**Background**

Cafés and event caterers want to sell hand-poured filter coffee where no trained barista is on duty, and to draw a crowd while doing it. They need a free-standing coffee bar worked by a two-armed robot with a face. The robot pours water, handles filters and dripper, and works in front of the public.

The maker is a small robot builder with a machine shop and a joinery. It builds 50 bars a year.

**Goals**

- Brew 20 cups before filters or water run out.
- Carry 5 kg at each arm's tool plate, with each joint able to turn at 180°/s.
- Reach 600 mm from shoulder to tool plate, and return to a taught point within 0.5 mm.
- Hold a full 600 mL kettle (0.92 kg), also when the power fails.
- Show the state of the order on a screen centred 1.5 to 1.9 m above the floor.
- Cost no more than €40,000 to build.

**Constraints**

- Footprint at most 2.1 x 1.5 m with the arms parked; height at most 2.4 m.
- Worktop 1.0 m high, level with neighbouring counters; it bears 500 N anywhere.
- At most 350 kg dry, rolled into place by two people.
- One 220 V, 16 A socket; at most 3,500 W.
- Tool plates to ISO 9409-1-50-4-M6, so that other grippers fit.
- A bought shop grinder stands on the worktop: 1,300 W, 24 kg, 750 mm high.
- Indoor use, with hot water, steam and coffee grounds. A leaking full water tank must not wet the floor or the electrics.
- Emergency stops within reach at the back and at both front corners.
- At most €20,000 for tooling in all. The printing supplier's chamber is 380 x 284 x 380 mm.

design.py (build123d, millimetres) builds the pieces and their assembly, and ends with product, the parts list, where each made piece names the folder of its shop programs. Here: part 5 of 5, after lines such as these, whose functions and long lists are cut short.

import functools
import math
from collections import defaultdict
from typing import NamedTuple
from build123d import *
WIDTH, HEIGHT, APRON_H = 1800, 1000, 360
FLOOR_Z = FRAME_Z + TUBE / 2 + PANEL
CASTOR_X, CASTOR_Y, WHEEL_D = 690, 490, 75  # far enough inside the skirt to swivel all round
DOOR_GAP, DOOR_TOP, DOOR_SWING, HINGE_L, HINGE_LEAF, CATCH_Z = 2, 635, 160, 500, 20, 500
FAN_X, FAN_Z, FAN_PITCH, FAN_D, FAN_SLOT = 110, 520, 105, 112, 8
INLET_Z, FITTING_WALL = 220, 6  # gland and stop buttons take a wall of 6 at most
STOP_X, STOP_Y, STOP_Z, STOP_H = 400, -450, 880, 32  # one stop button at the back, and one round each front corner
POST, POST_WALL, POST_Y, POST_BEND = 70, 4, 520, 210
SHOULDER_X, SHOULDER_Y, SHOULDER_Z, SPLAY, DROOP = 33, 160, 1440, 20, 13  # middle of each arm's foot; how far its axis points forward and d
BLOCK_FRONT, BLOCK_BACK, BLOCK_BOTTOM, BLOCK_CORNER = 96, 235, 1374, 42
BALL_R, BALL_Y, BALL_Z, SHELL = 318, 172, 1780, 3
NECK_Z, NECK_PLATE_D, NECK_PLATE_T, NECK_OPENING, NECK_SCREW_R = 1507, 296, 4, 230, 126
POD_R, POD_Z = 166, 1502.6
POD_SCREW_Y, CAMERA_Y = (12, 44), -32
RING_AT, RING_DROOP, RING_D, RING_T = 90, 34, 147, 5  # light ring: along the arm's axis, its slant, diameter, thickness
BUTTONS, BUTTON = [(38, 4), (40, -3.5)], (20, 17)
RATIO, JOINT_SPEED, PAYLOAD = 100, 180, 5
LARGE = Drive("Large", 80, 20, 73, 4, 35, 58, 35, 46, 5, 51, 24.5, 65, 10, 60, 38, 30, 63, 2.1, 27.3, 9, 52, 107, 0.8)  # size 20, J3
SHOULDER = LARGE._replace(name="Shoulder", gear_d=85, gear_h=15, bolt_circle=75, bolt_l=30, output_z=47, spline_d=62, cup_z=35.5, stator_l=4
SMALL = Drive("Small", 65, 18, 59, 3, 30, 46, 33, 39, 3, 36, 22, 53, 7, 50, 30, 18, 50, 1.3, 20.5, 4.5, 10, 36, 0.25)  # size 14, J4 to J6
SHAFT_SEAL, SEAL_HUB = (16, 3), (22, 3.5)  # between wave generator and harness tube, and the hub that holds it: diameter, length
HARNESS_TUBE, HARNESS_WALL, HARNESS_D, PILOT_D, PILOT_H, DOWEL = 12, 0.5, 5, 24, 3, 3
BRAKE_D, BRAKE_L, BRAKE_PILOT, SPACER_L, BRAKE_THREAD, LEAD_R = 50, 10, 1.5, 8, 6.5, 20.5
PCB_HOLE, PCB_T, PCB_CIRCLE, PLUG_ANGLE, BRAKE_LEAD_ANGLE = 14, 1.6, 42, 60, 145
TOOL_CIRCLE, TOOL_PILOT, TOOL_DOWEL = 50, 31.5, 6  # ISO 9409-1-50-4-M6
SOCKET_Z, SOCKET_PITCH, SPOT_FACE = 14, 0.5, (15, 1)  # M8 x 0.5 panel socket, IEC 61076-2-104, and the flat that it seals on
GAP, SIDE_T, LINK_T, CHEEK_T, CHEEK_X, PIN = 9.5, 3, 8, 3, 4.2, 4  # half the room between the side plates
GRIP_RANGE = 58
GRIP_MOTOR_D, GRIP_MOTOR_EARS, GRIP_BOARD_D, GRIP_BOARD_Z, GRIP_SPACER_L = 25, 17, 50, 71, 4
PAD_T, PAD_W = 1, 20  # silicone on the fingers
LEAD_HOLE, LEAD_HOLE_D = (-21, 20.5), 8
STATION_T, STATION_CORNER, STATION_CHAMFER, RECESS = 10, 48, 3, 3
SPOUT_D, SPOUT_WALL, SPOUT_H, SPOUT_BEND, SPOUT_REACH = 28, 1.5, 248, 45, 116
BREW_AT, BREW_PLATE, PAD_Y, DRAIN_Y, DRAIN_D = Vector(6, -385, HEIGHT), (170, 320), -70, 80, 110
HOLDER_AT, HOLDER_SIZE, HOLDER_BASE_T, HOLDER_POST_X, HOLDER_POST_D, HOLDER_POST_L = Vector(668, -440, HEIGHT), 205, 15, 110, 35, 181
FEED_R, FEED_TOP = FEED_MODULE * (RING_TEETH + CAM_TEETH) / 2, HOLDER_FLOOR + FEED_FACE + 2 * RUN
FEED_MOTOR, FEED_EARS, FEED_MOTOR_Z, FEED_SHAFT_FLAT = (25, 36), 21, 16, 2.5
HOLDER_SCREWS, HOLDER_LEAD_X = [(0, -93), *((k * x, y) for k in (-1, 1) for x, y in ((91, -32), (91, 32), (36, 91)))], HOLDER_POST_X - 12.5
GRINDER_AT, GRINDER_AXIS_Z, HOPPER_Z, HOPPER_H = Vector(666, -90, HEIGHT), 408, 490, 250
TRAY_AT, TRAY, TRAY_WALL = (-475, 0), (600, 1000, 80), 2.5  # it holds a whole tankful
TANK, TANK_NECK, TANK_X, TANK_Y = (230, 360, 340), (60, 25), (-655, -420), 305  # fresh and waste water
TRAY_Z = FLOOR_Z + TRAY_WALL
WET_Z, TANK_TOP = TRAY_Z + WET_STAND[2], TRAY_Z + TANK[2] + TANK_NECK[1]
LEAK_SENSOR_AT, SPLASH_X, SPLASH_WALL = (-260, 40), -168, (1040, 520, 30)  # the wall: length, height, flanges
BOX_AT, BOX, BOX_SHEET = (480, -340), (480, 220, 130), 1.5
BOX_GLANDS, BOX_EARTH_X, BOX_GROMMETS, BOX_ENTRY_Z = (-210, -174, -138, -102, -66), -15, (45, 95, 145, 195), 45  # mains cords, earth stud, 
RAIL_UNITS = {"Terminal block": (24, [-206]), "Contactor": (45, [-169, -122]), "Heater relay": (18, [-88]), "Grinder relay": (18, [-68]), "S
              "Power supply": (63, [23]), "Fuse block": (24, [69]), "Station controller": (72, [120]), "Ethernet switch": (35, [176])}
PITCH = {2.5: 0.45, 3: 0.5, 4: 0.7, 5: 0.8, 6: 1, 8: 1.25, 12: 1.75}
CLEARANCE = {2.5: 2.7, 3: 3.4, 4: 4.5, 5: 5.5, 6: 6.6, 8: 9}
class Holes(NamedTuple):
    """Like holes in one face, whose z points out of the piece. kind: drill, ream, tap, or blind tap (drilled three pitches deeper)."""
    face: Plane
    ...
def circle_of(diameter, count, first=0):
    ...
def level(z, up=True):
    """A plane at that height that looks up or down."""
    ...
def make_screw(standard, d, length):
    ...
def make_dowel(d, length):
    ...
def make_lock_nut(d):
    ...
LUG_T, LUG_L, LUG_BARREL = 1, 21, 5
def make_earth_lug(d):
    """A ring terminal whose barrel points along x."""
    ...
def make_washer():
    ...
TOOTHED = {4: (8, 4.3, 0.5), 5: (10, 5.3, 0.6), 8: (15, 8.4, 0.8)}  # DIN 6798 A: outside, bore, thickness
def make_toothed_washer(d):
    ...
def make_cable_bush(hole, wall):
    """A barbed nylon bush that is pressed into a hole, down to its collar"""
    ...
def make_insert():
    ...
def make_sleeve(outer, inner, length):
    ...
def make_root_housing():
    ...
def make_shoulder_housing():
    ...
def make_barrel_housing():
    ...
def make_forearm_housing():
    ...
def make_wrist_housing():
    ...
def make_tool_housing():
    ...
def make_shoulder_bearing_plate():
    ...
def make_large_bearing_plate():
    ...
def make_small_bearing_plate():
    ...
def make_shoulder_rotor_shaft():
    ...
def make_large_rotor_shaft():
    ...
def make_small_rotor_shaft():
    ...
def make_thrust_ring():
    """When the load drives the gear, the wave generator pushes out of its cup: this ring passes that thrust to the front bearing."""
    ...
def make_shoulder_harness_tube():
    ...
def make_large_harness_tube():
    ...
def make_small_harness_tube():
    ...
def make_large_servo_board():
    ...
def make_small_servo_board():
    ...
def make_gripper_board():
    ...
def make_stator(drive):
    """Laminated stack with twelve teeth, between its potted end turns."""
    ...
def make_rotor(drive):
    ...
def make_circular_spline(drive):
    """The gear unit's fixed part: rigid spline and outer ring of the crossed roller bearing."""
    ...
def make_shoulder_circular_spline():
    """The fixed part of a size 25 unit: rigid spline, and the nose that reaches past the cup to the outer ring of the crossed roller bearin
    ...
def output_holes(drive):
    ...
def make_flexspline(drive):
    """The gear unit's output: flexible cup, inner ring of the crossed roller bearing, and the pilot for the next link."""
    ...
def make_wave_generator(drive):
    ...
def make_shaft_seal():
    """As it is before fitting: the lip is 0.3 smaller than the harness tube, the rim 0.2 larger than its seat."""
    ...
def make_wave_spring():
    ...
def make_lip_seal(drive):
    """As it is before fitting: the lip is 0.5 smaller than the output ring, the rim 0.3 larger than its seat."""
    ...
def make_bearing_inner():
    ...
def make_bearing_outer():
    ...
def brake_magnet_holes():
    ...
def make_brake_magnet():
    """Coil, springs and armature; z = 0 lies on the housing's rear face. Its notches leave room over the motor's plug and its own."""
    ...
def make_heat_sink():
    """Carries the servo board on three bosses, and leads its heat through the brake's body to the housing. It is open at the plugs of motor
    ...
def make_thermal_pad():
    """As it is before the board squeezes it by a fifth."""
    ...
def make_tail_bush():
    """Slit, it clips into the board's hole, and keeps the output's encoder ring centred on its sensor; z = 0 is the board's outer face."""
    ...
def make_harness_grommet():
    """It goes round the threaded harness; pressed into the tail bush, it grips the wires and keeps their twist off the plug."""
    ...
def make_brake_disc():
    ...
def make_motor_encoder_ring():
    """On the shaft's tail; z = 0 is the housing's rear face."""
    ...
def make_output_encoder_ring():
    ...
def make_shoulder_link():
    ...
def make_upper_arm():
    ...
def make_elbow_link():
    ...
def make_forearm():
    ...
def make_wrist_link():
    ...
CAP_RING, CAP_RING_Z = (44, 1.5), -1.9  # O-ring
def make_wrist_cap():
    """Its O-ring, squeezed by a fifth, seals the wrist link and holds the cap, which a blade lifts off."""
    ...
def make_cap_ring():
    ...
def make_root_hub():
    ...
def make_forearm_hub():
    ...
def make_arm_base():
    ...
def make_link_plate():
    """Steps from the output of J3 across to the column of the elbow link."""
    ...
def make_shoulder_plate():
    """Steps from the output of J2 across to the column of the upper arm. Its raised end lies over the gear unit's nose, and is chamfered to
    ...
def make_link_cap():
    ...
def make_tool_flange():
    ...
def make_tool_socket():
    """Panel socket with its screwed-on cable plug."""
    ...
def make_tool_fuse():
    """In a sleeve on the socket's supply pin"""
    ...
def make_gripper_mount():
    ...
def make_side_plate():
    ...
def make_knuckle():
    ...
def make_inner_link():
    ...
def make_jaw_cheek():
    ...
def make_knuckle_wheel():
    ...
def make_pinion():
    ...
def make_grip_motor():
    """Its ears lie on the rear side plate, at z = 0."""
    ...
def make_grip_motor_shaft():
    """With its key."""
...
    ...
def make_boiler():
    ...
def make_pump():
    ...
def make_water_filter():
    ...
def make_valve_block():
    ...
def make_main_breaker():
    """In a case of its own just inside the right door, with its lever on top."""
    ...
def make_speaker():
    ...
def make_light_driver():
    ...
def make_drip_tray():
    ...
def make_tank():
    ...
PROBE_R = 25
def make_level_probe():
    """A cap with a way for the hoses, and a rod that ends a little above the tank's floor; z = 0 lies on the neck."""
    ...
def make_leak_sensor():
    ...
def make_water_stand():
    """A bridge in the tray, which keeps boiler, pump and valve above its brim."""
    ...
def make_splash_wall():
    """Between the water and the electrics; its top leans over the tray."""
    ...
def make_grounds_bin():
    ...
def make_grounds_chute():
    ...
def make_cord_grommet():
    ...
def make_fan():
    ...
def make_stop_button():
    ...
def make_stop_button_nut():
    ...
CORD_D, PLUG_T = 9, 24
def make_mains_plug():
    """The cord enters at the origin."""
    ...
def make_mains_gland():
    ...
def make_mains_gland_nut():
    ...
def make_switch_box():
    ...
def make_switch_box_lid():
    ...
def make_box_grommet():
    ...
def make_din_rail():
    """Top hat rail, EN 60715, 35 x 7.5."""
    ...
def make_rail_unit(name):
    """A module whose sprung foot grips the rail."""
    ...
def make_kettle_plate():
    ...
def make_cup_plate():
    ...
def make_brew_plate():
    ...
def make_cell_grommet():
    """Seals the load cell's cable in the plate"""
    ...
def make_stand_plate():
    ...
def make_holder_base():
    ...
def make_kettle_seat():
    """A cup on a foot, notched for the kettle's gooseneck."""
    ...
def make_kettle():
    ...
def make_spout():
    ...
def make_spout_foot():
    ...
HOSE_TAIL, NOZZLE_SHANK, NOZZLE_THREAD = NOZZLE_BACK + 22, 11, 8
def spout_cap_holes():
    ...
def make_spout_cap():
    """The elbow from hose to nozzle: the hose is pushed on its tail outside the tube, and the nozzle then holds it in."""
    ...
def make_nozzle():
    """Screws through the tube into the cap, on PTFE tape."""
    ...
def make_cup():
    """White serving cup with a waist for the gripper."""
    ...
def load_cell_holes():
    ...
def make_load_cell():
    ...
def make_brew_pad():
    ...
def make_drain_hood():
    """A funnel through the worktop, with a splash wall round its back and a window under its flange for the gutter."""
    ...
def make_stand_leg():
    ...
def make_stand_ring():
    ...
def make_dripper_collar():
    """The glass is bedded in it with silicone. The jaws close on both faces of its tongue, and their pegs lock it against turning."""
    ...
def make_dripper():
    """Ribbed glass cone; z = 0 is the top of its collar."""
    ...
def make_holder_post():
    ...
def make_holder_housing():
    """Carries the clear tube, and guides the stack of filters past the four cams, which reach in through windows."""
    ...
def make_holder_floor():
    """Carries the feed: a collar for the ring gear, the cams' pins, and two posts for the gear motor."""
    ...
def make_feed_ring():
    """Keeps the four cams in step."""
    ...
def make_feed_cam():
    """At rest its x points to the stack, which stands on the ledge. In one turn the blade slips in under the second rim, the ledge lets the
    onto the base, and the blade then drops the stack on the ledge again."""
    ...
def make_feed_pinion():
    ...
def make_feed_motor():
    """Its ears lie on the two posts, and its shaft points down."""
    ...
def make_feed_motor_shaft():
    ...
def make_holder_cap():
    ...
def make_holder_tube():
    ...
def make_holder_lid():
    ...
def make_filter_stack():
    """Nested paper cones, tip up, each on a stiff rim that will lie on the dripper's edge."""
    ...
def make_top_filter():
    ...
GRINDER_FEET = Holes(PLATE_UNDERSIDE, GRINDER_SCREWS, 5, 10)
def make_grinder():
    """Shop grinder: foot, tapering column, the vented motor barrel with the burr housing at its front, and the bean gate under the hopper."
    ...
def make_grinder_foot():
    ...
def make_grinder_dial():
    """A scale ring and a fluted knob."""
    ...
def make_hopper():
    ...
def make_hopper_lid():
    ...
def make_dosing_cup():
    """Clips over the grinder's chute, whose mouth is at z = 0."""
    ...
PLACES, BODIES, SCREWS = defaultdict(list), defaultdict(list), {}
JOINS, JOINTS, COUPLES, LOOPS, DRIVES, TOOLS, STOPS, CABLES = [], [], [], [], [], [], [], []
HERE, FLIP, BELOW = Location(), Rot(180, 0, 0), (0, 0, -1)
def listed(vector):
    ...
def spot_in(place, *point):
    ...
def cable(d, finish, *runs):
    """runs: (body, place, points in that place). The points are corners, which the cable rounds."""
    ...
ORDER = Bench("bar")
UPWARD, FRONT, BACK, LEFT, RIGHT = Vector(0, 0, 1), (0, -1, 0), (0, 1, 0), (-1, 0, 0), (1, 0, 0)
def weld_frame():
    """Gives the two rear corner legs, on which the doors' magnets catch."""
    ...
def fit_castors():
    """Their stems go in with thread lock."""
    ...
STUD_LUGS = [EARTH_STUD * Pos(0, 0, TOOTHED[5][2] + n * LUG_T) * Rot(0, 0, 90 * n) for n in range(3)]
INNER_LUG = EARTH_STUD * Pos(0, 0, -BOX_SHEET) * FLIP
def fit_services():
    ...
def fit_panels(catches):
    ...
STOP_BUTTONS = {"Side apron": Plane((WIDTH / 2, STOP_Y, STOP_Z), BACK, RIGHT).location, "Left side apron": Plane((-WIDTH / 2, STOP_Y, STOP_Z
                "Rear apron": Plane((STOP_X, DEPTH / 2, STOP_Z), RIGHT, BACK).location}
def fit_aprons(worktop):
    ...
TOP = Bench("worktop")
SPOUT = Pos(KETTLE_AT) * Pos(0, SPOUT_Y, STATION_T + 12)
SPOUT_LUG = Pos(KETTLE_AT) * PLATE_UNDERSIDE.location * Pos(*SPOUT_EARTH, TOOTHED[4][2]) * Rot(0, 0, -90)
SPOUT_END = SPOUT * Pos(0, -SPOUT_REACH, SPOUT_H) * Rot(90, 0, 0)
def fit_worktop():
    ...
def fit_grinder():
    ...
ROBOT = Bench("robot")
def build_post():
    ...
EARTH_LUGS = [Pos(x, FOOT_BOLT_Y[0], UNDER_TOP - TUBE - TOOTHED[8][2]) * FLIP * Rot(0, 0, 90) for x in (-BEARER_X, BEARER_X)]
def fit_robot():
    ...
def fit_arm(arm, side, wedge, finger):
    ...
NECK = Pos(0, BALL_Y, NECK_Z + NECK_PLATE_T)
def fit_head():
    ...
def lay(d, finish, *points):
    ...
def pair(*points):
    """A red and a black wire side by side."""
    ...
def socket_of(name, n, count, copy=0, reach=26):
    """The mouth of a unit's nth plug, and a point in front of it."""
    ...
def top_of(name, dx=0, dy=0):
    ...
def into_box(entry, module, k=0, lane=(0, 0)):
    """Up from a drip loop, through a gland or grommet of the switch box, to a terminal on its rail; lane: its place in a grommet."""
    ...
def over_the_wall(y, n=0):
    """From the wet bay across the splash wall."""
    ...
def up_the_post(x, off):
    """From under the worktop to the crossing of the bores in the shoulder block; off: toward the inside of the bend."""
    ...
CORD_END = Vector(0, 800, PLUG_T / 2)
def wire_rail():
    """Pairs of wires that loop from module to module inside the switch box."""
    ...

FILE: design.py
def wire_earth():
    """Frame, post and spout each have their own lead to the stud on the switch box, and the stud has one to the terminal block.
    Boiler, grinder and arm controllers have theirs in their cords."""
    barrel_of = lambda lug, reach=0, lift=0: spot_in(lug, LUG_L + reach, 0, LUG_BARREL / 2 + lift)
    for n, (lug, end) in enumerate(zip([SPOUT_LUG, *EARTH_LUGS], STUD_LUGS)):
        clear, stud = barrel_of(lug, 6 if n == 0 else 30), barrel_of(end, 12, 25)
        lay(3, "green plastic", barrel_of(lug), clear, clear - UPWARD * 110, (300 + 8 * n, -150, 800), (stud.X, stud.Y + 20, FLOOR_Z + 170), stud, barrel_of(end, 10), barrel_of(end))
    terminal = (BOX_AT[0] + RAIL_UNITS["Terminal block"][1][0] + 8, BOX_AT[1] + 45, FLOOR_Z + 20)
    lay(3, "green plastic", barrel_of(INNER_LUG), barrel_of(INNER_LUG, 10), (terminal[0] + 150, terminal[1] + 25, terminal[2]), (terminal[0], terminal[1] + 25, terminal[2]), terminal)


def wire_stations():
    """The 24 V and signal leads of the wet bay, the worktop and the stop buttons."""
    grey, lanes = "grey plastic", [(0, 0), *circle_of(11, 7)]
    probes = [[(x + PROBE_R, TANK_Y, TANK_TOP + z) for z in (16, 70)] for x in TANK_X]
    wet = [top_of("Pump"), top_of("Valve block"), top_of("Boiler", 0, 40), *probes, [(*LEAK_SENSOR_AT, TRAY_Z + z) for z in (14, 300)]]
    for n, (start, lane) in enumerate(zip(wet, lanes)):
        lay(4, grey, *start, *over_the_wall(-110 + 8 * n), (BOX_AT[0] + BOX_GROMMETS[2], -105, FLOOR_Z + 200), *into_box(BOX_GROMMETS[2], "Station controller", 0, lane))
    cell, feed = (BREW_AT.X, BREW_AT.Y + PAD_Y), Pos(HOLDER_AT) * Pos(0, 0, HOLDER_BASE_T + HOLDER_POST_L)
    lay(3, grey, (*cell, HEIGHT + STATION_T - RECESS), (*cell, 600), (cell[0] + 80, cell[1], 560), (cell[0] + 160, cell[1], 640), (BOX_AT[0] + BOX_GROMMETS[1], -105, FLOOR_Z + 260),
        *into_box(BOX_GROMMETS[1], "Station controller", 0, lanes[1]))
    in_holder = [(FEED_MOTOR[0] / 2, FEED_R, 46), (45, FEED_R + 2, 46), (76, 72, 46), (HOLDER_LEAD_X - 14, 16, 46), (HOLDER_LEAD_X, 0, 46), (HOLDER_LEAD_X, 0, 30), (HOLDER_LEAD_X, 0, -350)]
    lay(4, grey, *(spot_in(feed, *p) for p in in_holder), (BOX_AT[0] + BOX_GROMMETS[1], -105, FLOOR_Z + 280), *into_box(BOX_GROMMETS[1], "Station controller", 0, lanes[2]))
    for button, lane in zip(STOP_BUTTONS.values(), lanes[1:]):
        lay(4, "yellow plastic", *(spot_in(button, 0, 0, -FITTING_WALL - back) for back in (40, 160)), (340, -105, 780), (BOX_AT[0] + BOX_GROMMETS[0], -105, FLOOR_Z + 260),
            *into_box(BOX_GROMMETS[0], "Safety relay", 0, lane))
    for k in (-1, 1):
        pair((k * FAN_X, PANEL_Y - 25, FAN_Z), (k * FAN_X, 480, FAN_Z), (320, -105, FLOOR_Z + 300), (BOX_AT[0] + BOX_GROMMETS[1], -105, FLOOR_Z + 220),
             *into_box(BOX_GROMMETS[1], "Fuse block", 0, lanes[5 + k]))


def wire_water():
    """Fresh tank, pump, filter, boiler, valve, and a silicone hose up the spout. Relief valve and drain run to the waste tank."""
    water, over, above = "white plastic", TANK_TOP + 70, top_of("Boiler")[1][2]
    pump, valve, (fresh, waste) = [socket_of("Pump", n, 2) for n in (0, 1)], [socket_of("Valve block", n, 2) for n in (0, 1)], TANK_X
    inlet = socket_of("Water filter", 0, 1)
    lay(6.35, water, (fresh, TANK_Y, TRAY_Z + 12), (fresh, TANK_Y, over), (-470, 0, over), (-470, *pump[0][1][1:]), *pump[0][::-1])
    lay(6.35, water, *pump[1], (-240, *pump[1][1][1:]), (-240, *inlet[1][1:]), *inlet[::-1])
    lay(6.35, water, *top_of("Water filter"), (-450, -350, above), *top_of("Boiler", 40)[::-1])
    lay(6.35, water, *top_of("Boiler", -40), (-660, -185, above), *valve[0][::-1])
    bend = [spot_in(SPOUT, 0, SPOUT_BEND * (c - 1), SPOUT_H + SPOUT_BEND * (s - 1)) for c, s in circle_of(2, 12)[:4]]
    lay(6, water, *valve[1], (*valve[1][1][:2], above + 30), spot_in(SPOUT, 0, 0, -150), *bend, spot_in(SPOUT_END, 0, 0, -HOSE_TAIL))
    lay(6.35, water, *top_of("Boiler"), (waste - 16.3, TANK_Y, above), (waste - 16.3, TANK_Y, TANK_TOP - 55))
    drain = (BREW_AT.X, BREW_AT.Y + DRAIN_Y)
    lay(25, "clear", (*drain, HEIGHT + STATION_T - 95), (*drain, 830), (waste, TANK_Y, 700), (waste, TANK_Y, TANK_TOP - 55))


def wire(feet):
    black, grey, high, low = "black rubber", "grey plastic", FLOOR_Z + 420, FLOOR_Z + 17
    inlet, outlet = (socket_of("Main breaker", n, 2, reach=45) for n in (0, 1))
    lay(CORD_D, black, CORD_END, CORD_END - Vector(0, 50, 0), (0, 690, INLET_Z), (0, PANEL_Y, INLET_Z), (0, 480, INLET_Z), (150, *inlet[1][1:]), *inlet[::-1])
    lay(CORD_D, black, *outlet, (outlet[0][0], 280, low), *into_box(BOX_GLANDS[0], "Terminal block"))
    lay(7, black, *socket_of("Boiler", 0, 1), *over_the_wall(-470), (BOX_AT[0] + BOX_GLANDS[3], -90, FLOOR_Z + 240), *into_box(BOX_GLANDS[3], "Heater relay"))
    lay(6, black, (GRINDER_CABLE[0], GRINDER_AT.Y + 150, HEIGHT + 12), (*GRINDER_CABLE, HEIGHT + 30), (*GRINDER_CABLE, high), (BOX_AT[0] + BOX_GLANDS[4], -90, FLOOR_Z + 200),
        *into_box(BOX_GLANDS[4], "Grinder relay"))
    wire_rail()
    wire_earth()
    wire_stations()
    wire_water()
    for copy, side in enumerate((-1, 1)):
        mains, power, stop, net = (socket_of("Arm controller", n, 4, copy, reach) for n, reach in enumerate((44, 26, 32, 22)))
        lane = BOX_AT[0] + BOX_GLANDS[2 - copy]
        lay(6, black, *mains, (lane, *mains[1][1:]), *into_box(BOX_GLANDS[2 - copy], "Contactor", 1))
        cable(6, grey, ("frame", HERE, [*power, (*power[1][:2], high + 30 * copy), (4 * side, POST_Y - 4, high + 150), *up_the_post(4 * side, 4)]), *feet[copy])
        for lead, finish, entry, module, x in ((stop, "yellow plastic", 0, "Safety relay", 380), (net, "blue plastic", 3, "Ethernet switch", 395)):
            lay(4, finish, *lead, (x + 6 * copy, lead[1][1], FLOOR_Z + 80), (x + 6 * copy, -100, FLOOR_Z + 80), (BOX_AT[0] + BOX_GROMMETS[entry], -100, FLOOR_Z + 80),
                *into_box(BOX_GROMMETS[entry], module, 0, (3 * side, -4)))
    lay(4, "blue plastic", *socket_of("Computer", 3, 4), *into_box(BOX_GROMMETS[3], "Ethernet switch", 0, (0, 4)))
    lay(4, black, *socket_of("Computer", 1, 4), *into_box(BOX_GROMMETS[1], "Fuse block"))
    usb = socket_of("Computer", 0, 4)
    light, sound = ((at[0], BALL_Y + at[1] - size[1] / 2 - reach, NECK.position.Z + size[2] / 2) for (size, at), reach in ((HEAD_UNITS["Light driver"], 10), (HEAD_UNITS["Speaker"], -36)))
    lay(5, grey, *usb, (*usb[1][:2], high - 40), (0, POST_Y + 4, high + 130), *up_the_post(0, -4)[:-1], (0, SHOULDER_Y + 2, SHOULDER_Z + 4), (0, SHOULDER_Y + 2, light[2] + 4), light)
    pair(sound, (-20, sound[1] + 30, sound[2]), (-17.5, light[1] - 20, light[2]), (-17.5, *light[1:]))
    screen = spot_in(BALL * DISPLAY_BACK.location, 70, 0, 0)
    lay(3, grey, screen, screen + Vector(0, 40, 10), (17.5, light[1] - 40, light[2] + 10), (17.5, *light[1:]))
    lay(2, grey, (0, BALL_Y + CAMERA_Y, POD_Z + CAMERA_Z + 14), (0, SHOULDER_Y - 5, BLOCK_BOTTOM - 8), (0, SHOULDER_Y - 5, light[2] + 14), (8, light[1] - 12, light[2] + 2), (4, *light[1:]))
    for n, spot in enumerate(BUTTONS):
        back, inward = (BALL.position + bearing(*spot) * (BALL_R - depth) for depth in (16, 60))
        pair(back, inward, (22 + 3 * n, light[1] - 50, light[2] + 50), (22 + 3 * n, light[1] - 20, light[2]), (22 + 3 * n, *light[1:]))
    for side in (-1, 1):
        led = spot_in(ring_plane(side).offset(-RING_T - 2.5).location, 0, 61, 0)
        pair(led, *((side * LIGHT_LEAD_X, BALL_Y + LIGHT_LEAD_Y, z) for z in (NECK_Z - 12, light[2])), (side * 40, light[1] - 14, light[2]), (side * 20, *light[1:]))


def build():
    catches = weld_frame()
    fit_castors()
    fit_services()
    worktop = fit_worktop()
    wedge = build_post()
    feet = [fit_arm("left", -1, wedge, "Kettle"), fit_arm("right", 1, wedge, "Dripper")]
    fit_head()
    fit_robot()
    fit_grinder()
    fit_panels(catches)
    fit_aprons(worktop)
    ORDER.put("Mains plug", Pos(CORD_END))
    wire(feet)


# ================================================================ What is made, and what is bought
ALUMINIUM, STEEL, STAINLESS, SHEET = "aluminium 6061-T6", "mild steel S235", "stainless steel 304", "aluminium 5052-H32"
WHITE, BLACK, GREY = "#f1efe6 paint", "#141414 paint", "#66676a paint"

MADE = [
    (STEEL, BLACK, ["Bottom rail", "Top rail", "Cross rail", "Castor rail", "Leg", "Foot sleeve", "Castor sleeve"]),
    (STEEL, GREY, ["Post", "Post foot", "Post flange"]),
    ("plywood", "ash", ["Worktop", "Front apron", "Rear apron", "Side apron", "Left side apron"]),
    ("plywood", "walnut", ["Floor", "Front panel", "Side panel", "Rear panel", "Door"]),
    ("oak", "oak", ["Slat"]),
    ("galvanised steel DX51D", "zinc steel", ["Switch box", "Switch box lid", "Splash wall"]),
    (SHEET, "aluminium", ["Display stand", "Water stand"]),
    ("aluminium A356", WHITE, ["Shoulder link", "Upper arm", "Elbow link", "Forearm", "Wrist link"]),
    (ALUMINIUM, WHITE, ["Arm base"]),
    (ALUMINIUM, "aluminium", ["Root housing", "Shoulder housing", "Barrel housing", "Forearm housing", "Wrist housing", "Tool housing", "Large bearing plate", "Small bearing plate",
                              "Shoulder bearing plate", "Heat sink", "Root hub", "Forearm hub", "Shoulder plate", "Link plate", "Tool flange", "Side plate",
                              "Shoulder block", "Cable guide", "Neck plate", "Kettle plate", "Cup plate", "Brew plate", "Brew pad", "Stand plate", "Stand leg", "Stand ring",
                              "Holder base", "Holder post", "Holder cap", "Holder lid"]),
    (ALUMINIUM, BLACK, ["Gripper mount", "Knuckle", "Inner link", "Jaw cheek"]),
    ("steel C45", "blackened steel", ["Shoulder rotor shaft", "Large rotor shaft", "Small rotor shaft", "Thrust ring", "Knuckle wheel", "Pinion"]),
    (STAINLESS, "stainless steel", ["Spout", "Spout foot", "Spout cap", "Nozzle", "Shoulder harness tube", "Large harness tube", "Small harness tube"]),
    ("FR4", "#1c6b38 plastic", ["Large servo board", "Small servo board", "Gripper board"]),
    ("silicone", "grey rubber", ["Thermal pad"]),
    ("PA12", WHITE, ["Link cap", "Wrist cap", "Gripper front cover", "Gripper back cover", "Kettle finger", "Dripper finger", "Shoulder collar", "Pod upper cover",
                     "Pod lower cover", "Kettle seat", "Dripper collar", *(name for name in PANELS if name != "Crown inset")]),
    ("PA12", BLACK, ["Crown inset", "Visor frame", "Left eye", "Right eye", "Neck ring", *RIBS]),
    ("PA12", "#3c3f42 paint", ["Drain hood"]),
    ("PA12", "#b9bbbd paint", ["Holder housing", "Holder floor"]),
    ("PA12", "white plastic", ["Feed ring", "Feed cam", "Feed pinion"]),
    ("ABS", WHITE, ["Ball back"]),
    ("acrylic", "#0b0d0e plastic", ["Visor"]),
    ("acrylic", "#3a3f4a plastic", ["Light ring"]),
    ("acrylic", "clear", ["Holder tube"]),
]


def bought(name, finish, material, grams, **words):
    return {"bought": name, "finish": finish, "material": material, "grams": grams, **words}


def thread(male, d, start, end, pitch=None):
    return {"male": male, "d": d, "pitch": pitch or PITCH[d], "from": listed(start), "to": listed(end)}


def tapped(holes):
    return [thread(False, holes.d, holes.face.from_local_coords(p), holes.face.from_local_coords((*p, -holes.depth))) for p in holes.points]


PLANNED = {"Nozzle": {"threads": [thread(True, NOZZLE_THREAD, (0, 0, 2), (0, 0, NOZZLE_SHANK))]}, "Spout cap": {"threads": tapped(spout_cap_holes()[1])}}


def drive_parts(drive, size, watts, grams):
    gear, motor = f"strain wave gear unit {drive.gear_d} mm: long-cup component set size {size}, {RATIO}:1, with crossed roller bearing", f"frameless brushless motor {drive.stator_d} mm, 24 V {watts} W"
    parts = {"circular spline": (gear, "steel", "alloy steel 42CrMo4"), "flexspline": (gear, "steel", "alloy steel 42CrMo4"), "wave generator": (gear, "steel", "bearing steel 100Cr6"),
             "stator": (motor, "copper", "electrical steel M270-35A"), "rotor": (motor, "blackened steel", "mild steel S235"),
             "lip seal": (f"lip seal {drive.output_d} x {drive.output_d + 5} x 3", "black rubber", "rubber NBR")}
    pieces = {f"{drive.name} {part}": bought(*words, mass) for (part, words), mass in zip(parts.items(), grams)}
    pieces[f"{drive.name} flexspline"]["threads"] = tapped(output_holes(drive))
    return pieces


def brake_parts(name, drive):
    """It slips at about the gear's peak torque, so that it may close at full speed."""
    brake = f"spring-applied friction brake {BRAKE_D} mm, {drive.brake} N m, 24 V 4 W"
    return {f"{name} magnet": bought(brake, "zinc steel", STEEL, 85, threads=tapped(brake_magnet_holes())), f"{name} disc": bought(brake, "blackened steel", STEEL, 10)}


CASTOR, PIANO_HINGE = f"braked swivel castor {WHEEL_D} mm, M12 stem, 150 kg", f"continuous hinge {2 * HINGE_LEAF} x {HINGE_L}"
FEED_GEAR_MOTOR = "gear motor 24 V 3 W, 0.2 N m, 60 rpm, with index switch"
GEAR_MOTOR, STOP, GLAND = "self-locking brushless gear motor 25 x 36, 24 V 12 W, 1.3 N m, 30 rpm", "emergency stop button 22 mm, two channels", "cable gland M20 with lock nut"
GRINDER, PUSH_BUTTON = "shop coffee grinder 220 V 1300 W", "square push button 20 x 17, 24 V"
BOUGHT = {
    **drive_parts(SHOULDER, 25, 340, (500, 330, 140, 410, 190)),
    **drive_parts(LARGE, 20, 200, (400, 330, 80, 290, 130, 2)), **drive_parts(SMALL, 14, 80, (190, 150, 35, 130, 40, 2)),
    "Bearing inner ring": {"bought": "BEARING 6803"}, "Bearing outer ring": {"bought": "BEARING 6803"}, "Cap ring": {"bought": "ORING {}x{}".format(*CAP_RING)},
    **{f"Lock nut M{d}": {"bought": f"ISO10511 M{d}"} for d in (4, 5, 8)},
    **{f"Earth lug M{d}": bought(f"ring terminal M{d}, 2.5 mm2", "zinc steel", "copper", d / 4) for d in (4, 5, 8)},
    **{f"Toothed washer M{d}": bought(f"serrated lock washer DIN 6798 A M{d}", "zinc steel", "spring steel", d ** 2 / 100) for d in TOOTHED},
    "Kettle pad": bought(f"self-adhesive silicone strip {PAD_W} x {PAD_T}, 34 long", "white rubber", "silicone", 0.8),
    "Dripper pad": bought(f"self-adhesive silicone strip {PAD_W} x {PAD_T}, 47 long", "white rubber", "silicone", 1.1),
    "Washer M5": {"bought": "ISO7089 M5"}, "Insert M4": {"bought": "INSERT M4x8"}, "Door magnet": {"bought": f"MAGNET {MAGNET_D}x{MAGNET_T}"},
    **brake_parts("Brake", LARGE), **brake_parts("Small brake", SMALL),
    "Wave spring": bought("wave spring washer for a 26 mm bearing, 1.8 free, 25 N at 1", "blackened steel", "spring steel", 0.3),
    "Shaft seal": bought("lip seal {} x {} x {}".format(HARNESS_TUBE, *SHAFT_SEAL), "black rubber", "rubber FKM", 0.5),
    "Tail bush": bought(f"slit clip bearing {HARNESS_TUBE} x {PCB_HOLE}", "black plastic", "acetal (POM)", 0.4),
    "Harness grommet": bought(f"split strain relief grommet {HARNESS_TUBE} mm for a {HARNESS_D} mm bundle", "black rubber", "rubber EPDM", 0.4),
    "Tool fuse": bought("resettable fuse 30 V 2 A, in a sleeve", "black plastic", "copper", 0.6),
    "Feed motor": bought(FEED_GEAR_MOTOR, "steel", STEEL, 80), "Feed motor shaft": bought(FEED_GEAR_MOTOR, "steel", "steel C45", 4),
    "Cell grommet": bought("sealing grommet 8 mm for 3 mm cable", "black rubber", "rubber EPDM", 0.5),
    "Level probe": bought("canister cap with level probe, 24 V", "black plastic", "PP", 70), "Leak sensor": bought("leak sensor 24 V", "black plastic", "PP", 30),
    "Motor encoder ring": bought("magnetic encoder ring 33 mm, on its hub", "dark grey plastic", ALUMINIUM, 8),
    "Output encoder ring": bought("magnetic encoder ring 22.5 mm, on its hub", "dark grey plastic", ALUMINIUM, 2),
    "Short board spacer": bought(f"spacer sleeve 4.5 x 2.7 x {GRIP_SPACER_L}", "brass", "brass C360", 0.35),
    "Pivot spacer": bought("nylon spacer 8 x 4.2 x 5.3", "black plastic", "PA6", 0.2),
    "Tool socket": bought("panel socket M8 x 0.5, 24 V 3 A and RS-485, with its plug", "black plastic", "brass C360", 14, threads=[thread(True, 8, (0, 0, 0), (0, 0, -8), SOCKET_PITCH)]),
    "Grip motor": bought(GEAR_MOTOR, "steel", STEEL, 100), "Grip motor shaft": bought(GEAR_MOTOR, "steel", "steel C45", 2),
    "Cable grommet": bought("strain relief grommet for 4.5 mm cable", "black rubber", "rubber EPDM", 1), "Box grommet": bought("open grommet 24 mm", "black rubber", "rubber EPDM", 1),
    "Large cable bush": bought("nylon cable bush 24 mm", "black plastic", "PA6", 0.6), "Small cable bush": bought("nylon cable bush 8 mm", "black plastic", "PA6", 0.1),
    "LED ring": bought("LED ring 130 mm, blue, 24 V 2 W", "white plastic", "FR4", 12), "Dome camera": bought("dome camera, USB, 5 V 1.5 W", "black plastic", "PC", 110),
    "Speaker": bought("speaker module 5 V 3 W", "black plastic", "ABS", 70), "Light driver": bought("light driver and USB hub 24 V 15 W", "grey plastic", "ABS", 55),
    "Display": bought("bar display 11.9 inch, 5 V 4 W", "black plastic", "glass", 330, threads=tapped(Holes(level(0, False), DISPLAY_SCREWS, 4, 6.5))),
    "Button body": bought(PUSH_BUTTON, "grey plastic", "PC", 5), "Button cap": bought(PUSH_BUTTON, "white plastic", "PC", 1),
    "Castor stem": bought(CASTOR, "zinc steel", STEEL, 45, threads=[thread(True, 12, (0, 0, 0), (0, 0, CASTOR_STEM))]),
    "Castor fork": bought(CASTOR, "blackened steel", STEEL, 135), "Castor wheel": bought(CASTOR, "black plastic", "PA6", 110),
    "Hinge fixed leaf": bought(PIANO_HINGE, "stainless steel", STAINLESS, 260), "Hinge door leaf": bought(PIANO_HINGE, "stainless steel", STAINLESS, 190),
    "Fan": bought("fan 120 mm, 24 V 3 W", "black plastic", "PBT-GF30", 160),
    "Stop button": bought(STOP, "red plastic", "PA6", 55, threads=[thread(True, 22, (0, 0, 0), (0, 0, -FITTING_WALL - 10), 1)]),
    "Stop button nut": bought(STOP, "black plastic", "PA6", 4, threads=[thread(False, 22, (0, 0, 0), (0, 0, 8), 1)]),
    "Mains gland": bought(GLAND, "black plastic", "PA6", 10, threads=[thread(True, 20, (0, 0, 0), (0, 0, -FITTING_WALL - 7), 1.5)]),
    "Mains gland nut": bought(GLAND, "black plastic", "PA6", 2, threads=[thread(False, 20, (0, 0, 0), (0, 0, 5), 1.5)]),
    "Arm controller": bought("arm control box 220 V, 24 V 16.5 A out, with brake chopper at 25.5 V and 200 W resistor, two-channel stop input and battery-backed turn counters", "aluminium", ALUMINIUM, 3900), "Computer": bought("fanless computer 24 V 40 W", "black paint", ALUMINIUM, 1300),
    "Boiler": bought("insulated water boiler 6 L, 220 V 1000 W, with level probe, temperature sensor, thermostat, thermal fuse and 3 bar relief valve", "stainless steel", STAINLESS, 5200),
    "Pump": bought("diaphragm water pump 24 V 30 W, 1.5 L/min, with 2 bar bypass", "black plastic", "PP", 700), "Water filter": bought("water filter cartridge with head", "white plastic", "PP", 1100),
    "Valve block": bought("solenoid valve with flow meter, 24 V 8 W, shut without power", "stainless steel", STAINLESS, 600),
    "Drip tray": bought("spill tray {} x {} x {}".format(*TRAY), "grey plastic", "PP", 1900), "Tank": bought("water canister 25 L", "white plastic", "HDPE", 1050), "Grounds bin": bought("waste bin 18 L", "grey plastic", "PP", 600),
    "Grounds chute": bought(f"drop-in worktop waste chute {DROP_D} mm", "stainless steel", STAINLESS, 1450), "Cord grommet": bought("sealing grommet 14 mm for 6 mm cord", "black rubber", "rubber EPDM", 2),
    "DIN rail": bought("top hat rail EN 60715, 35 x 7.5 x 460", "zinc steel", STEEL, 150),
    "Mains plug": bought("earthed mains plug 220 V 16 A", "black plastic", "PVC", 60),
    "Main breaker": bought("overload and residual-current breaker 220 V C16 30 mA, two poles, in a splash-proof case", "light grey plastic", "PC V0", 420),
    "Terminal block": bought("terminal block for live, neutral and earth, 24 A, earthing its rail, with rail clip", "grey plastic", "PA6 V0", 70),
    "Fuse block": bought("fuse block 24 V, six ways of 1 to 4 A, with rail clip", "grey plastic", "PA6 V0", 80),
    "Heater relay": bought("solid state relay 220 V 10 A, input 24 V, with rail clip", "light grey plastic", "PA6 V0", 120),
    "Grinder relay": bought("motor relay 220 V 16 A, coil 24 V, with rail clip", "light grey plastic", "PA6 V0", 110),
    "Contactor": bought("contactor 220 V 20 A, coil 24 V, with mirror contact and rail clip", "light grey plastic", "PA6 V0", 330), "Safety relay": bought("safety relay 24 V, two channels, instant and delayed outputs, with rail clip", "yellow plastic", "PA6 V0", 330),
    "Power supply": bought("power supply 220 V to 24 V 10 A, with rail clip", "aluminium", ALUMINIUM, 900),
    "Station controller": bought("I/O controller 24 V with load cell, temperature and level inputs, with rail clip", "dark grey plastic", "PC", 280), "Ethernet switch": bought("Ethernet switch 24 V 3 W, with rail clip", "dark grey plastic", "PC", 220),
    "Load cell": bought("load cell 3 kg, 60 mm, IP67, with overload stop", "aluminium", ALUMINIUM, 45, threads=[hole for holes in load_cell_holes() for hole in tapped(holes)]),
    "Grinder": bought(GRINDER, WHITE, "aluminium A380", 23000, threads=tapped(GRINDER_FEET)), "Grinder dial": bought(GRINDER, BLACK, ALUMINIUM, 450),
    "Grinder foot": bought(GRINDER, "black rubber", "rubber NBR", 2.5),
    "Hopper": bought("bean hopper 1.5 kg", "clear", "PC", 340), "Hopper lid": bought("bean hopper lid", "black plastic", "ABS", 220),
    "Dosing cup": bought("dosing cup 58 mm with spring clip", "stainless steel", STAINLESS, 140, prop=True),
    "Kettle": bought("gooseneck kettle 600 mL", "#3d3a2c paint", STAINLESS, 320, prop=True), "Cup": bought("serving cup 500 mL", "white plastic", "ceramic", 380, prop=True),
    "Dripper": bought("ribbed glass dripper", "clear", "glass", 130),
    "Filter stack": bought("stack of 22 filter cups", "#e6e1d6 paint", "card", 130, prop=True), "Top filter": bought("cone filter", "#b39468 paint", "card", 3, prop=True),
}


def posture(arm, angles, grip):
    return {**{f"{arm} J{n}": angle for n, angle in enumerate(angles, 1)}, f"{arm} grip": grip}


SHOW = [{"move": {**posture("left", (46, -14, 27, -103, 84, 47), GRIP_RANGE), **posture("right", (16, 34, -3, -6, -140, -119), 15), "filter feed": 360}, "seconds": 1},
        {"move": {**posture("left", (36, -28, 23, -126, 95, 69), GRIP_RANGE), **posture("right", (38, 47, -50, 2, -138, -119), 15)}, "seconds": 0.6},
        {"move": {"left grip": 35, "right grip": 2}, "seconds": 0.4},
        {"move": {**posture("left", (34, 22, 9, -90, 104, 101), 35), **posture("right", (16, 34, -3, -6, -140, -119), 2)}, "seconds": 0.6},
        {"move": {**posture("left", (-8, 17, -16, -13, -16, 96), 35), **posture("right", (31, 51, -16, 21, -140, 87), 2)}, "seconds": 1.2},
        {"move": {"left J6": 40, "right grip": 22}, "seconds": 0.5},
        {"move": {"left J6": 96, **posture("right", (62, 65, 1, 38, -139, 155), 22)}, "seconds": 0.5},
        {"move": {**posture("left", [0] * 6, 0), **posture("right", (67, 40, -21, 47, -133, 149), 22)}, "seconds": 0.7},
        {"move": {"right grip": 11}, "seconds": 0.3}]


def copies(name, piece):
    return [place * piece for place in PLACES[name]]


if __name__ == "__main__":
    build()
    assembly = Compound(children=[
        *copies("Bottom rail", make_bottom_rail()),  # Bottom rail
        *copies("Castor rail", make_castor_rail()),  # Castor rail
        *copies("Castor sleeve", make_castor_sleeve()),  # Castor sleeve
        *copies("Cross rail", make_cross_rail()),  # Cross rail
        *copies("Leg", make_leg()),  # Leg
        *copies("Top rail", make_top_rail()),  # Top rail
        *copies("Foot sleeve", make_foot_sleeve()),  # Foot sleeve
        *copies("Castor stem", make_castor_stem()),  # Castor stem
        *copies("Castor fork", make_castor_fork()),  # Castor fork
        *copies("Castor wheel", make_castor_wheel()),  # Castor wheel
        *copies("Floor", make_floor()),  # Floor
        *copies("Arm controller", make_arm_controller()),  # Arm controller
        *copies("Computer", make_computer()),  # Computer
        *copies("Boiler", make_boiler()),  # Boiler
        *copies("Pump", make_pump()),  # Pump
        *copies("Water filter", make_water_filter()),  # Water filter
        *copies("Valve block", make_valve_block()),  # Valve block
        *copies("Main breaker", make_main_breaker()),  # Main breaker
        *copies("Drip tray", make_drip_tray()),  # Drip tray
        *copies("Grounds bin", make_grounds_bin()),  # Grounds bin
        *copies("Tank", make_tank()),  # Tank
        *copies("Level probe", make_level_probe()),  # Level probe
        *copies("Leak sensor", make_leak_sensor()),  # Leak sensor
        *copies("Water stand", make_water_stand()),  # Water stand
        *copies("Splash wall", make_splash_wall()),  # Splash wall
        *copies("Switch box", make_switch_box()),  # Switch box
        *copies("Box grommet", make_box_grommet()),  # Box grommet
        *copies("DIN rail", make_din_rail()),  # DIN rail
        *copies("Terminal block", make_rail_unit("Terminal block")),  # Terminal block
        *copies("Contactor", make_rail_unit("Contactor")),  # Contactor
        *copies("Heater relay", make_rail_unit("Heater relay")),  # Heater relay
        *copies("Grinder relay", make_rail_unit("Grinder relay")),  # Grinder relay
        *copies("Safety relay", make_rail_unit("Safety relay")),  # Safety relay
        *copies("Power supply", make_rail_unit("Power supply")),  # Power supply
        *copies("Fuse block", make_rail_unit("Fuse block")),  # Fuse block
        *copies("Station controller", make_rail_unit("Station controller")),  # Station controller
        *copies("Ethernet switch", make_rail_unit("Ethernet switch")),  # Ethernet switch
        *copies("Switch box lid", make_switch_box_lid()),  # Switch box lid
        *copies("Worktop", make_worktop()),  # Worktop
        *copies("Grounds chute", make_grounds_chute()),  # Grounds chute
        *copies("Cord grommet", make_cord_grommet()),  # Cord grommet
        *copies("Spout", make_spout()),  # Spout
        *copies("Spout foot", make_spout_foot()),  # Spout foot
        *copies("Spout cap", make_spout_cap()),  # Spout cap
        *copies("Nozzle", make_nozzle()),  # Nozzle
        *copies("Kettle plate", make_kettle_plate()),  # Kettle plate
        *copies("Kettle seat", make_kettle_seat()),  # Kettle seat
        *copies("Washer M5", make_washer()),  # Washer M5
        *copies("Earth lug M5", make_earth_lug(5)),  # Earth lug M5
        *copies("Earth lug M4", make_earth_lug(4)),  # Earth lug M4
        *copies("Toothed washer M4", make_toothed_washer(4)),  # Toothed washer M4
        *copies("Toothed washer M5", make_toothed_washer(5)),  # Toothed washer M5
        *copies("Toothed washer M8", make_toothed_washer(8)),  # Toothed washer M8
        *copies("Lock nut M5", make_lock_nut(5)),  # Lock nut M5
        *copies("Kettle", make_kettle()),  # Kettle
        *copies("Cup plate", make_cup_plate()),  # Cup plate
        *copies("Cup", make_cup()),  # Cup
        *copies("Brew plate", make_brew_plate()),  # Brew plate
        *copies("Cell grommet", make_cell_grommet()),  # Cell grommet
        *copies("Load cell", make_load_cell()),  # Load cell
        *copies("Brew pad", make_brew_pad()),  # Brew pad
        *copies("Drain hood", make_drain_hood()),  # Drain hood
        *copies("Stand plate", make_stand_plate()),  # Stand plate
        *copies("Stand leg", make_stand_leg()),  # Stand leg
        *copies("Stand ring", make_stand_ring()),  # Stand ring
        *copies("Dripper collar", make_dripper_collar()),  # Dripper collar
        *copies("Dripper", make_dripper()),  # Dripper
        *copies("Holder base", make_holder_base()),  # Holder base
        *copies("Holder post", make_holder_post()),  # Holder post
        *copies("Holder housing", make_holder_housing()),  # Holder housing
        *copies("Holder floor", make_holder_floor()),  # Holder floor
        *copies("Feed ring", make_feed_ring()),  # Feed ring
        *copies("Feed cam", make_feed_cam()),  # Feed cam
        *copies("Feed pinion", make_feed_pinion()),  # Feed pinion
        *copies("Feed motor", make_feed_motor()),  # Feed motor
        *copies("Feed motor shaft", make_feed_motor_shaft()),  # Feed motor shaft
        *copies("Holder cap", make_holder_cap()),  # Holder cap
        *copies("Holder tube", make_holder_tube()),  # Holder tube
        *copies("Filter stack", make_filter_stack()),  # Filter stack
        *copies("Top filter", make_top_filter()),  # Top filter
        *copies("Holder lid", make_holder_lid()),  # Holder lid
        *copies("Post foot", make_post_foot()),  # Post foot
        *copies("Post", make_post()),  # Post
        *copies("Post flange", make_post_flange()),  # Post flange
        *copies("Cable guide", make_cable_guide()),  # Cable guide
        *copies("Shoulder block", make_shoulder_block()),  # Shoulder block
        *copies("Arm base", make_arm_base()),  # Arm base
        *copies("Shoulder collar", make_shoulder_collar()),  # Shoulder collar
        *copies("Light ring", make_light_ring()),  # Light ring
        *copies("LED ring", make_led_ring()),  # LED ring
        *copies("Root housing", make_root_housing()),  # Root housing
        *copies("Bearing inner ring", make_bearing_inner()),  # Bearing inner ring
        *copies("Bearing outer ring", make_bearing_outer()),  # Bearing outer ring
        *copies("Wave spring", make_wave_spring()),  # Wave spring
        *copies("Shaft seal", make_shaft_seal()),  # Shaft seal
        *copies("Shoulder stator", make_stator(SHOULDER)),  # Shoulder stator
        *copies("Shoulder rotor shaft", make_shoulder_rotor_shaft()),  # Shoulder rotor shaft
        *copies("Shoulder rotor", make_rotor(SHOULDER)),  # Shoulder rotor
        *copies("Shoulder bearing plate", make_shoulder_bearing_plate()),  # Shoulder bearing plate
        *copies("Thrust ring", make_thrust_ring()),  # Thrust ring
        *copies("Shoulder circular spline", make_shoulder_circular_spline()),  # Shoulder circular spline
        *copies("Shoulder flexspline", make_flexspline(SHOULDER)),  # Shoulder flexspline
        *copies("Shoulder wave generator", make_wave_generator(SHOULDER)),  # Shoulder wave generator
        *copies("Shoulder harness tube", make_shoulder_harness_tube()),  # Shoulder harness tube
        *copies("Shoulder housing", make_shoulder_housing()),  # Shoulder housing
        *copies("Shoulder plate", make_shoulder_plate()),  # Shoulder plate
        *copies("Large stator", make_stator(LARGE)),  # Large stator
        *copies("Large rotor shaft", make_large_rotor_shaft()),  # Large rotor shaft
        *copies("Large rotor", make_rotor(LARGE)),  # Large rotor
        *copies("Large bearing plate", make_large_bearing_plate()),  # Large bearing plate
        *copies("Large circular spline", make_circular_spline(LARGE)),  # Large circular spline
        *copies("Large flexspline", make_flexspline(LARGE)),  # Large flexspline
        *copies("Large wave generator", make_wave_generator(LARGE)),  # Large wave generator
        *copies("Large lip seal", make_lip_seal(LARGE)),  # Large lip seal
        *copies("Large harness tube", make_large_harness_tube()),  # Large harness tube
        *copies("Brake magnet", make_brake_magnet()),  # Brake magnet
        *copies("Brake disc", make_brake_disc()),  # Brake disc
        *copies("Motor encoder ring", make_motor_encoder_ring()),  # Motor encoder ring
        *copies("Output encoder ring", make_output_encoder_ring()),  # Output encoder ring
        *copies("Heat sink", make_heat_sink()),  # Heat sink
        *copies("Thermal pad", make_thermal_pad()),  # Thermal pad
        *copies("Tail bush", make_tail_bush()),  # Tail bush
        *copies("Harness grommet", make_harness_grommet()),  # Harness grommet
        *copies("Large servo board", make_large_servo_board()),  # Large servo board
        *copies("Root hub", make_root_hub()),  # Root hub
        *copies("Large cable bush", make_cable_bush(PILOT_D, 1.5)),  # Large cable bush
        *copies("Shoulder link", make_shoulder_link()),  # Shoulder link
        *copies("Barrel housing", make_barrel_housing()),  # Barrel housing
        *copies("Link plate", make_link_plate()),  # Link plate
        *copies("Upper arm", make_upper_arm()),  # Upper arm
        *copies("Link cap", make_link_cap()),  # Link cap
        *copies("Elbow link", make_elbow_link()),  # Elbow link
        *copies("Forearm housing", make_forearm_housing()),  # Forearm housing
        *copies("Small stator", make_stator(SMALL)),  # Small stator
        *copies("Small rotor shaft", make_small_rotor_shaft()),  # Small rotor shaft
        *copies("Small rotor", make_rotor(SMALL)),  # Small rotor
        *copies("Small bearing plate", make_small_bearing_plate()),  # Small bearing plate
        *copies("Small circular spline", make_circular_spline(SMALL)),  # Small circular spline
        *copies("Small flexspline", make_flexspline(SMALL)),  # Small flexspline
        *copies("Small wave generator", make_wave_generator(SMALL)),  # Small wave generator
        *copies("Small lip seal", make_lip_seal(SMALL)),  # Small lip seal
        *copies("Small harness tube", make_small_harness_tube()),  # Small harness tube
        *copies("Small brake magnet", make_brake_magnet()),  # Small brake magnet
        *copies("Small brake disc", make_brake_disc()),  # Small brake disc
        *copies("Small servo board", make_small_servo_board()),  # Small servo board
        *copies("Forearm hub", make_forearm_hub()),  # Forearm hub
        *copies("Forearm", make_forearm()),  # Forearm
        *copies("Wrist housing", make_wrist_housing()),  # Wrist housing
        *copies("Wrist link", make_wrist_link()),  # Wrist link
        *copies("Tool housing", make_tool_housing()),  # Tool housing
        *copies("Tool flange", make_tool_flange()),  # Tool flange
        *copies("Tool socket", make_tool_socket()),  # Tool socket
        *copies("Tool fuse", make_tool_fuse()),  # Tool fuse
        *copies("Gripper mount", make_gripper_mount()),  # Gripper mount
        *copies("Side plate", make_side_plate()),  # Side plate
        *copies("Grip motor", make_grip_motor()),  # Grip motor
        *copies("Grip motor shaft", make_grip_motor_shaft()),  # Grip motor shaft
        *copies("Pinion", make_pinion()),  # Pinion
        *copies("Pivot spacer", make_sleeve(8, PIN + 0.2, GAP - LINK_T / 2 - 0.2)),  # Pivot spacer
        *copies("Knuckle", make_knuckle()),  # Knuckle
        *copies("Knuckle wheel", make_knuckle_wheel()),  # Knuckle wheel
        *copies("Inner link", make_inner_link()),  # Inner link
        *copies("Small cable bush", make_cable_bush(LEAD_HOLE_D, 0.8)),  # Small cable bush
        *copies("Short board spacer", make_sleeve(4.5, CLEARANCE[2.5], GRIP_SPACER_L)),  # Short board spacer
        *copies("Gripper board", make_gripper_board()),  # Gripper board
        *copies("Jaw cheek", make_jaw_cheek()),  # Jaw cheek
        *copies("Kettle finger", make_kettle_finger()),  # Kettle finger
        *copies("Kettle pad", make_kettle_pad()),  # Kettle pad
        *copies("Gripper back cover", make_gripper_back_cover()),  # Gripper back cover
        *copies("Cable grommet", make_cable_grommet()),  # Cable grommet
        *copies("Gripper front cover", make_gripper_front_cover()),  # Gripper front cover
        *copies("Wrist cap", make_wrist_cap()),  # Wrist cap
        *copies("Cap ring", make_cap_ring()),  # Cap ring
        *copies("Dripper finger", make_dripper_finger()),  # Dripper finger
        *copies("Dripper pad", make_dripper_pad()),  # Dripper pad
        *copies("Pod upper cover", make_pod_upper_cover()),  # Pod upper cover
        *copies("Neck plate", make_neck_plate()),  # Neck plate
        *copies("Speaker", make_speaker()),  # Speaker
        *copies("Light driver", make_light_driver()),  # Light driver
        *copies("Neck ring", make_neck_ring()),  # Neck ring
        *copies("Insert M4", make_insert()),  # Insert M4
        *copies("Chin", make_chin()),  # Chin
        *copies("Left chin rib", make_left_chin_rib()),  # Left chin rib
        *copies("Right chin rib", make_right_chin_rib()),  # Right chin rib
        *copies("Visor frame", make_visor_frame()),  # Visor frame
        *copies("Visor", make_visor()),  # Visor
        *copies("Display stand", make_display_stand()),  # Display stand
        *copies("Display", make_display()),  # Display
        *copies("Left cheek", make_left_cheek()),  # Left cheek
        *copies("Left level rib", make_left_level_rib()),  # Left level rib

        *copies("Right cheek", make_right_cheek()),  # Right cheek
        *copies("Right level rib", make_right_level_rib()),  # Right level rib
        *copies("Left temple", make_left_temple()),  # Left temple
        *copies("Left temple rib", make_left_temple_rib()),  # Left temple rib
        *copies("Right temple", make_right_temple()),  # Right temple
        *copies("Right temple rib", make_right_temple_rib()),  # Right temple rib
        *copies("Inset rib", make_inset_rib()),  # Inset rib
        *copies("Right eye", make_right_eye()),  # Right eye
        *copies("Brow", make_brow()),  # Brow
        *copies("Left eye", make_left_eye()),  # Left eye
        *copies("Crown", make_crown()),  # Crown
        *copies("Crown inset", make_crown_inset()),  # Crown inset
        *copies("Button body", make_button_body()),  # Button body
        *copies("Button cap", make_button_cap()),  # Button cap
        *copies("Ball back", make_ball_back()),  # Ball back
        *copies("Pod lower cover", make_pod_lower_cover()),  # Pod lower cover
        *copies("Dome camera", make_dome_camera()),  # Dome camera
        *copies("Earth lug M8", make_earth_lug(8)),  # Earth lug M8
        *copies("Lock nut M8", make_lock_nut(8)),  # Lock nut M8
        *copies("Grinder", make_grinder()),  # Grinder
        *copies("Grinder dial", make_grinder_dial()),  # Grinder dial
        *copies("Grinder foot", make_grinder_foot()),  # Grinder foot
        *copies("Hopper", make_hopper()),  # Hopper
        *copies("Hopper lid", make_hopper_lid()),  # Hopper lid
        *copies("Dosing cup", make_dosing_cup()),  # Dosing cup
        *copies("Front panel", make_front_panel()),  # Front panel
        *copies("Slat", make_slat()),  # Slat
        *copies("Side panel", make_side_panel()),  # Side panel
        *copies("Rear panel", make_rear_panel()),  # Rear panel
        *copies("Fan", make_fan()),  # Fan
        *copies("Lock nut M4", make_lock_nut(4)),  # Lock nut M4
        *copies("Mains gland", make_mains_gland()),  # Mains gland
        *copies("Mains gland nut", make_mains_gland_nut()),  # Mains gland nut
        *copies("Door", make_door()),  # Door
        *copies("Door magnet", make_door_magnet()),  # Door magnet
        *copies("Hinge fixed leaf", make_hinge_fixed_leaf()),  # Hinge fixed leaf
        *copies("Hinge door leaf", make_hinge_door_leaf()),  # Hinge door leaf
        *copies("Side apron", make_side_apron()),  # Side apron
        *copies("Left side apron", make_left_side_apron()),  # Left side apron
        *copies("Front apron", make_front_apron()),  # Front apron
        *copies("Rear apron", make_rear_apron()),  # Rear apron
        *copies("Stop button", make_stop_button()),  # Stop button
        *copies("Stop button nut", make_stop_button_nut()),  # Stop button nut
        *copies("Mains plug", make_mains_plug()),  # Mains plug
        *copies("Countersunk screw M3x10", make_screw("ISO10642", 3, 10)),  # Countersunk screw M3x10
        *copies("Countersunk screw M3x12", make_screw("ISO10642", 3, 12)),  # Countersunk screw M3x12
        *copies("Countersunk screw M4x10", make_screw("ISO10642", 4, 10)),  # Countersunk screw M4x10
        *copies("Countersunk screw M4x12", make_screw("ISO10642", 4, 12)),  # Countersunk screw M4x12
        *copies("Countersunk screw M4x16", make_screw("ISO10642", 4, 16)),  # Countersunk screw M4x16
        *copies("Countersunk screw M5x16", make_screw("ISO10642", 5, 16)),  # Countersunk screw M5x16
        *copies("Countersunk screw M6x16", make_screw("ISO10642", 6, 16)),  # Countersunk screw M6x16
        *copies("Countersunk screw M8x30", make_screw("ISO10642", 8, 30)),  # Countersunk screw M8x30
        *copies("Countersunk screw M8x100", make_screw("ISO10642", 8, 100)),  # Countersunk screw M8x100
        *copies("Dowel 3x8", make_dowel(3, 8)),  # Dowel 3x8
        *copies("Dowel 3x10", make_dowel(3, 10)),  # Dowel 3x10
        *copies("Dowel 3x16", make_dowel(3, 16)),  # Dowel 3x16
        *copies("Dowel 4x14", make_dowel(4, 14)),  # Dowel 4x14
        *copies("Dowel 4x24", make_dowel(4, 24)),  # Dowel 4x24
        *copies("Dowel 5x16", make_dowel(5, 16)),  # Dowel 5x16
        *copies("Dowel 5x50", make_dowel(5, 50)),  # Dowel 5x50
        *copies("Dowel 6x12", make_dowel(6, 12)),  # Dowel 6x12
        *copies("Cap screw M2.5x6", make_screw("ISO4762", 2.5, 6)),  # Cap screw M2.5x6
        *copies("Cap screw M2.5x8", make_screw("ISO4762", 2.5, 8)),  # Cap screw M2.5x8
        *copies("Cap screw M2.5x14", make_screw("ISO4762", 2.5, 14)),  # Cap screw M2.5x14
        *copies("Cap screw M2.5x16", make_screw("ISO4762", 2.5, 16)),  # Cap screw M2.5x16
        *copies("Cap screw M3x8", make_screw("ISO4762", 3, 8)),  # Cap screw M3x8
        *copies("Cap screw M3x10", make_screw("ISO4762", 3, 10)),  # Cap screw M3x10
        *copies("Cap screw M3x12", make_screw("ISO4762", 3, 12)),  # Cap screw M3x12
        *copies("Cap screw M3x30", make_screw("ISO4762", 3, 30)),  # Cap screw M3x30
        *copies("Cap screw M4x6", make_screw("ISO4762", 4, 6)),  # Cap screw M4x6
        *copies("Cap screw M4x8", make_screw("ISO4762", 4, 8)),  # Cap screw M4x8
        *copies("Cap screw M4x12", make_screw("ISO4762", 4, 12)),  # Cap screw M4x12
        *copies("Cap screw M4x16", make_screw("ISO4762", 4, 16)),  # Cap screw M4x16
        *copies("Cap screw M4x20", make_screw("ISO4762", 4, 20)),  # Cap screw M4x20
        *copies("Cap screw M4x30", make_screw("ISO4762", 4, 30)),  # Cap screw M4x30
        *copies("Cap screw M4x35", make_screw("ISO4762", 4, 35)),  # Cap screw M4x35
        *copies("Cap screw M4x45", make_screw("ISO4762", 4, 45)),  # Cap screw M4x45
        *copies("Cap screw M5x16", make_screw("ISO4762", 5, 16)),  # Cap screw M5x16
        *copies("Cap screw M5x20", make_screw("ISO4762", 5, 20)),  # Cap screw M5x20
        *copies("Cap screw M5x25", make_screw("ISO4762", 5, 25)),  # Cap screw M5x25
        *copies("Cap screw M6x12", make_screw("ISO4762", 6, 12)),  # Cap screw M6x12
        *copies("Cap screw M8x25", make_screw("ISO4762", 8, 25)),  # Cap screw M8x25
        *copies("Cap screw M8x90", make_screw("ISO4762", 8, 90)),  # Cap screw M8x90
        *copies("Button screw M6x12", make_screw("ISO7380", 6, 12)),  # Button screw M6x12
        *copies("Tapping screw 2.9x9.5", make_screw("TAPPING", 2.9, 9.5)),  # Tapping screw 2.9x9.5
        *copies("Tapping screw 2.9x13", make_screw("TAPPING", 2.9, 13)),  # Tapping screw 2.9x13
        *copies("Tapping screw 2.9x19", make_screw("TAPPING", 2.9, 19)),  # Tapping screw 2.9x19
        *copies("Tapping screw 4.2x13", make_screw("TAPPING", 4.2, 13)),  # Tapping screw 4.2x13
        *copies("Tapping screw 4.2x19", make_screw("TAPPING", 4.2, 19)),  # Tapping screw 4.2x19
        *copies("Tapping screw 4.8x16", make_screw("TAPPING", 4.8, 16)),  # Tapping screw 4.8x16
    ])

    # Supply rails
    # - 220 V 16 A: plug, cord, gland, main breaker, terminal block. Two contactors in series feed the two arm controllers (880 W) and, through their relays,
    #   the boiler (1000 W) and the grinder (1300 W). With the rail's power supply (270 W) that is 3450 W. Each cord enters the switch box by a gland of its own.
    # - 24 V 16.5 A, one for each arm: from its controller, with RS-485, up the post to the board of J1, and from board to board through the hollow joints,
    #   as far as J3 on four Micro-Fit contacts a pole. Each small board takes it in through a time-lag fuse of 8 A, so that the wrist draws no more than that
    #   over its three Pico-Lock contacts a pole. Behind a 2 A fuse, the tool socket and the black wrist cable take it on to the gripper's board.
    #   What the motors feed back when they brake or lower a load, the controller's chopper burns in its resistor before the boards' suppressor diodes conduct.
    # - 24 V 10 A: the rail's power supply, through the fuse block, for safety relay, contactor coils, computer, switch, station controller and fans.
    # Each servo board drives its own motor (three leads of 1.5 or 0.5 mm2 through the housing's rear wall) and brake (two leads), and reads both encoder rings
    # across an air gap. The rings give the angle within a turn; the controller keeps the turns of J1, J4 and J6, which the brakes hold while the power is off.
    # The motors of J3 to J6 give 0.06 N m an ampere and the gears pass 75%: 24 A from a large board make 107 N m, and 8 A from a small one 36 N m.
    # Those of J1 and J2 give 0.07 N m an ampere, and take 15.2 A at their rated torque and 20.4 A at their peak.
    # Each gripper board drives its gear motor and reads its Hall sensors; the controller keeps their count, and sets it anew when the empty jaws shut.
    # The station controller drives pump, valve, filter feed, heater relay and grinder relay. It reads load cell, flow meter, the feed's index, the boiler's
    # level and temperature, both tanks' levels and the leak sensor: it heats only a full boiler, and stops the pump on a leak, an empty tank or a full waste tank.
    # One cable with 24 V and USB from the computer reaches the light driver in the head, which feeds LED rings, display, speaker and camera, and reads the two buttons.
    # The three stop buttons lie in series in both channels of the safety relay. Its instant outputs stop pump, valve and feed, and open the stop input of each
    # arm controller, which brakes the motors to rest, closes the brakes and cuts its 24 V rail. After 0.5 s its delayed outputs drop both contactors, whose mirror
    # contacts it reads before a restart. In a power cut the friction brakes alone stop the arms.
    # All screws in the arms, the grippers and the shoulder block go in with medium thread lock.
    product = {
        "name": "Dual-arm pour-over coffee bar",
        "yearly": 50,
        "pieces": {**{name: {"folder": name.lower().replace(" ", "_"), "material": material, "finish": finish, **PLANNED.get(name, {})}
                      for material, finish, names in MADE for name in names},
                   **BOUGHT, **{name: {"bought": standard} for name, standard in SCREWS.items()}},
        "bodies": BODIES,
        # "glue" is retaining compound on stators, rotors, front bearings, cams, pinions and encoder rings, wood glue in the cabinet, silicone on dripper and drain hood,
        # their own adhesive under the thermal pads, and epoxy elsewhere
        "joins": JOINS,
        "joints": JOINTS,
        "stops": STOPS,
        "loops": LOOPS,
        "couples": COUPLES,
        "drives": DRIVES,
        "tools": TOOLS,
        "cables": CABLES,
        "order": ORDER.steps,
        "show": SHOW,
        "carries": [{"on": ["Worktop-1"], "newtons": 500}],
        "spec": {"size": [WIDTH + 2 * STOP_H, None, BALL_Z + BALL_R], "grams": 260000, "volts": 220, "watts": 3500, "mates": [["Tool flange-1", f"PCD {TOOL_CIRCLE}"]]},
    }
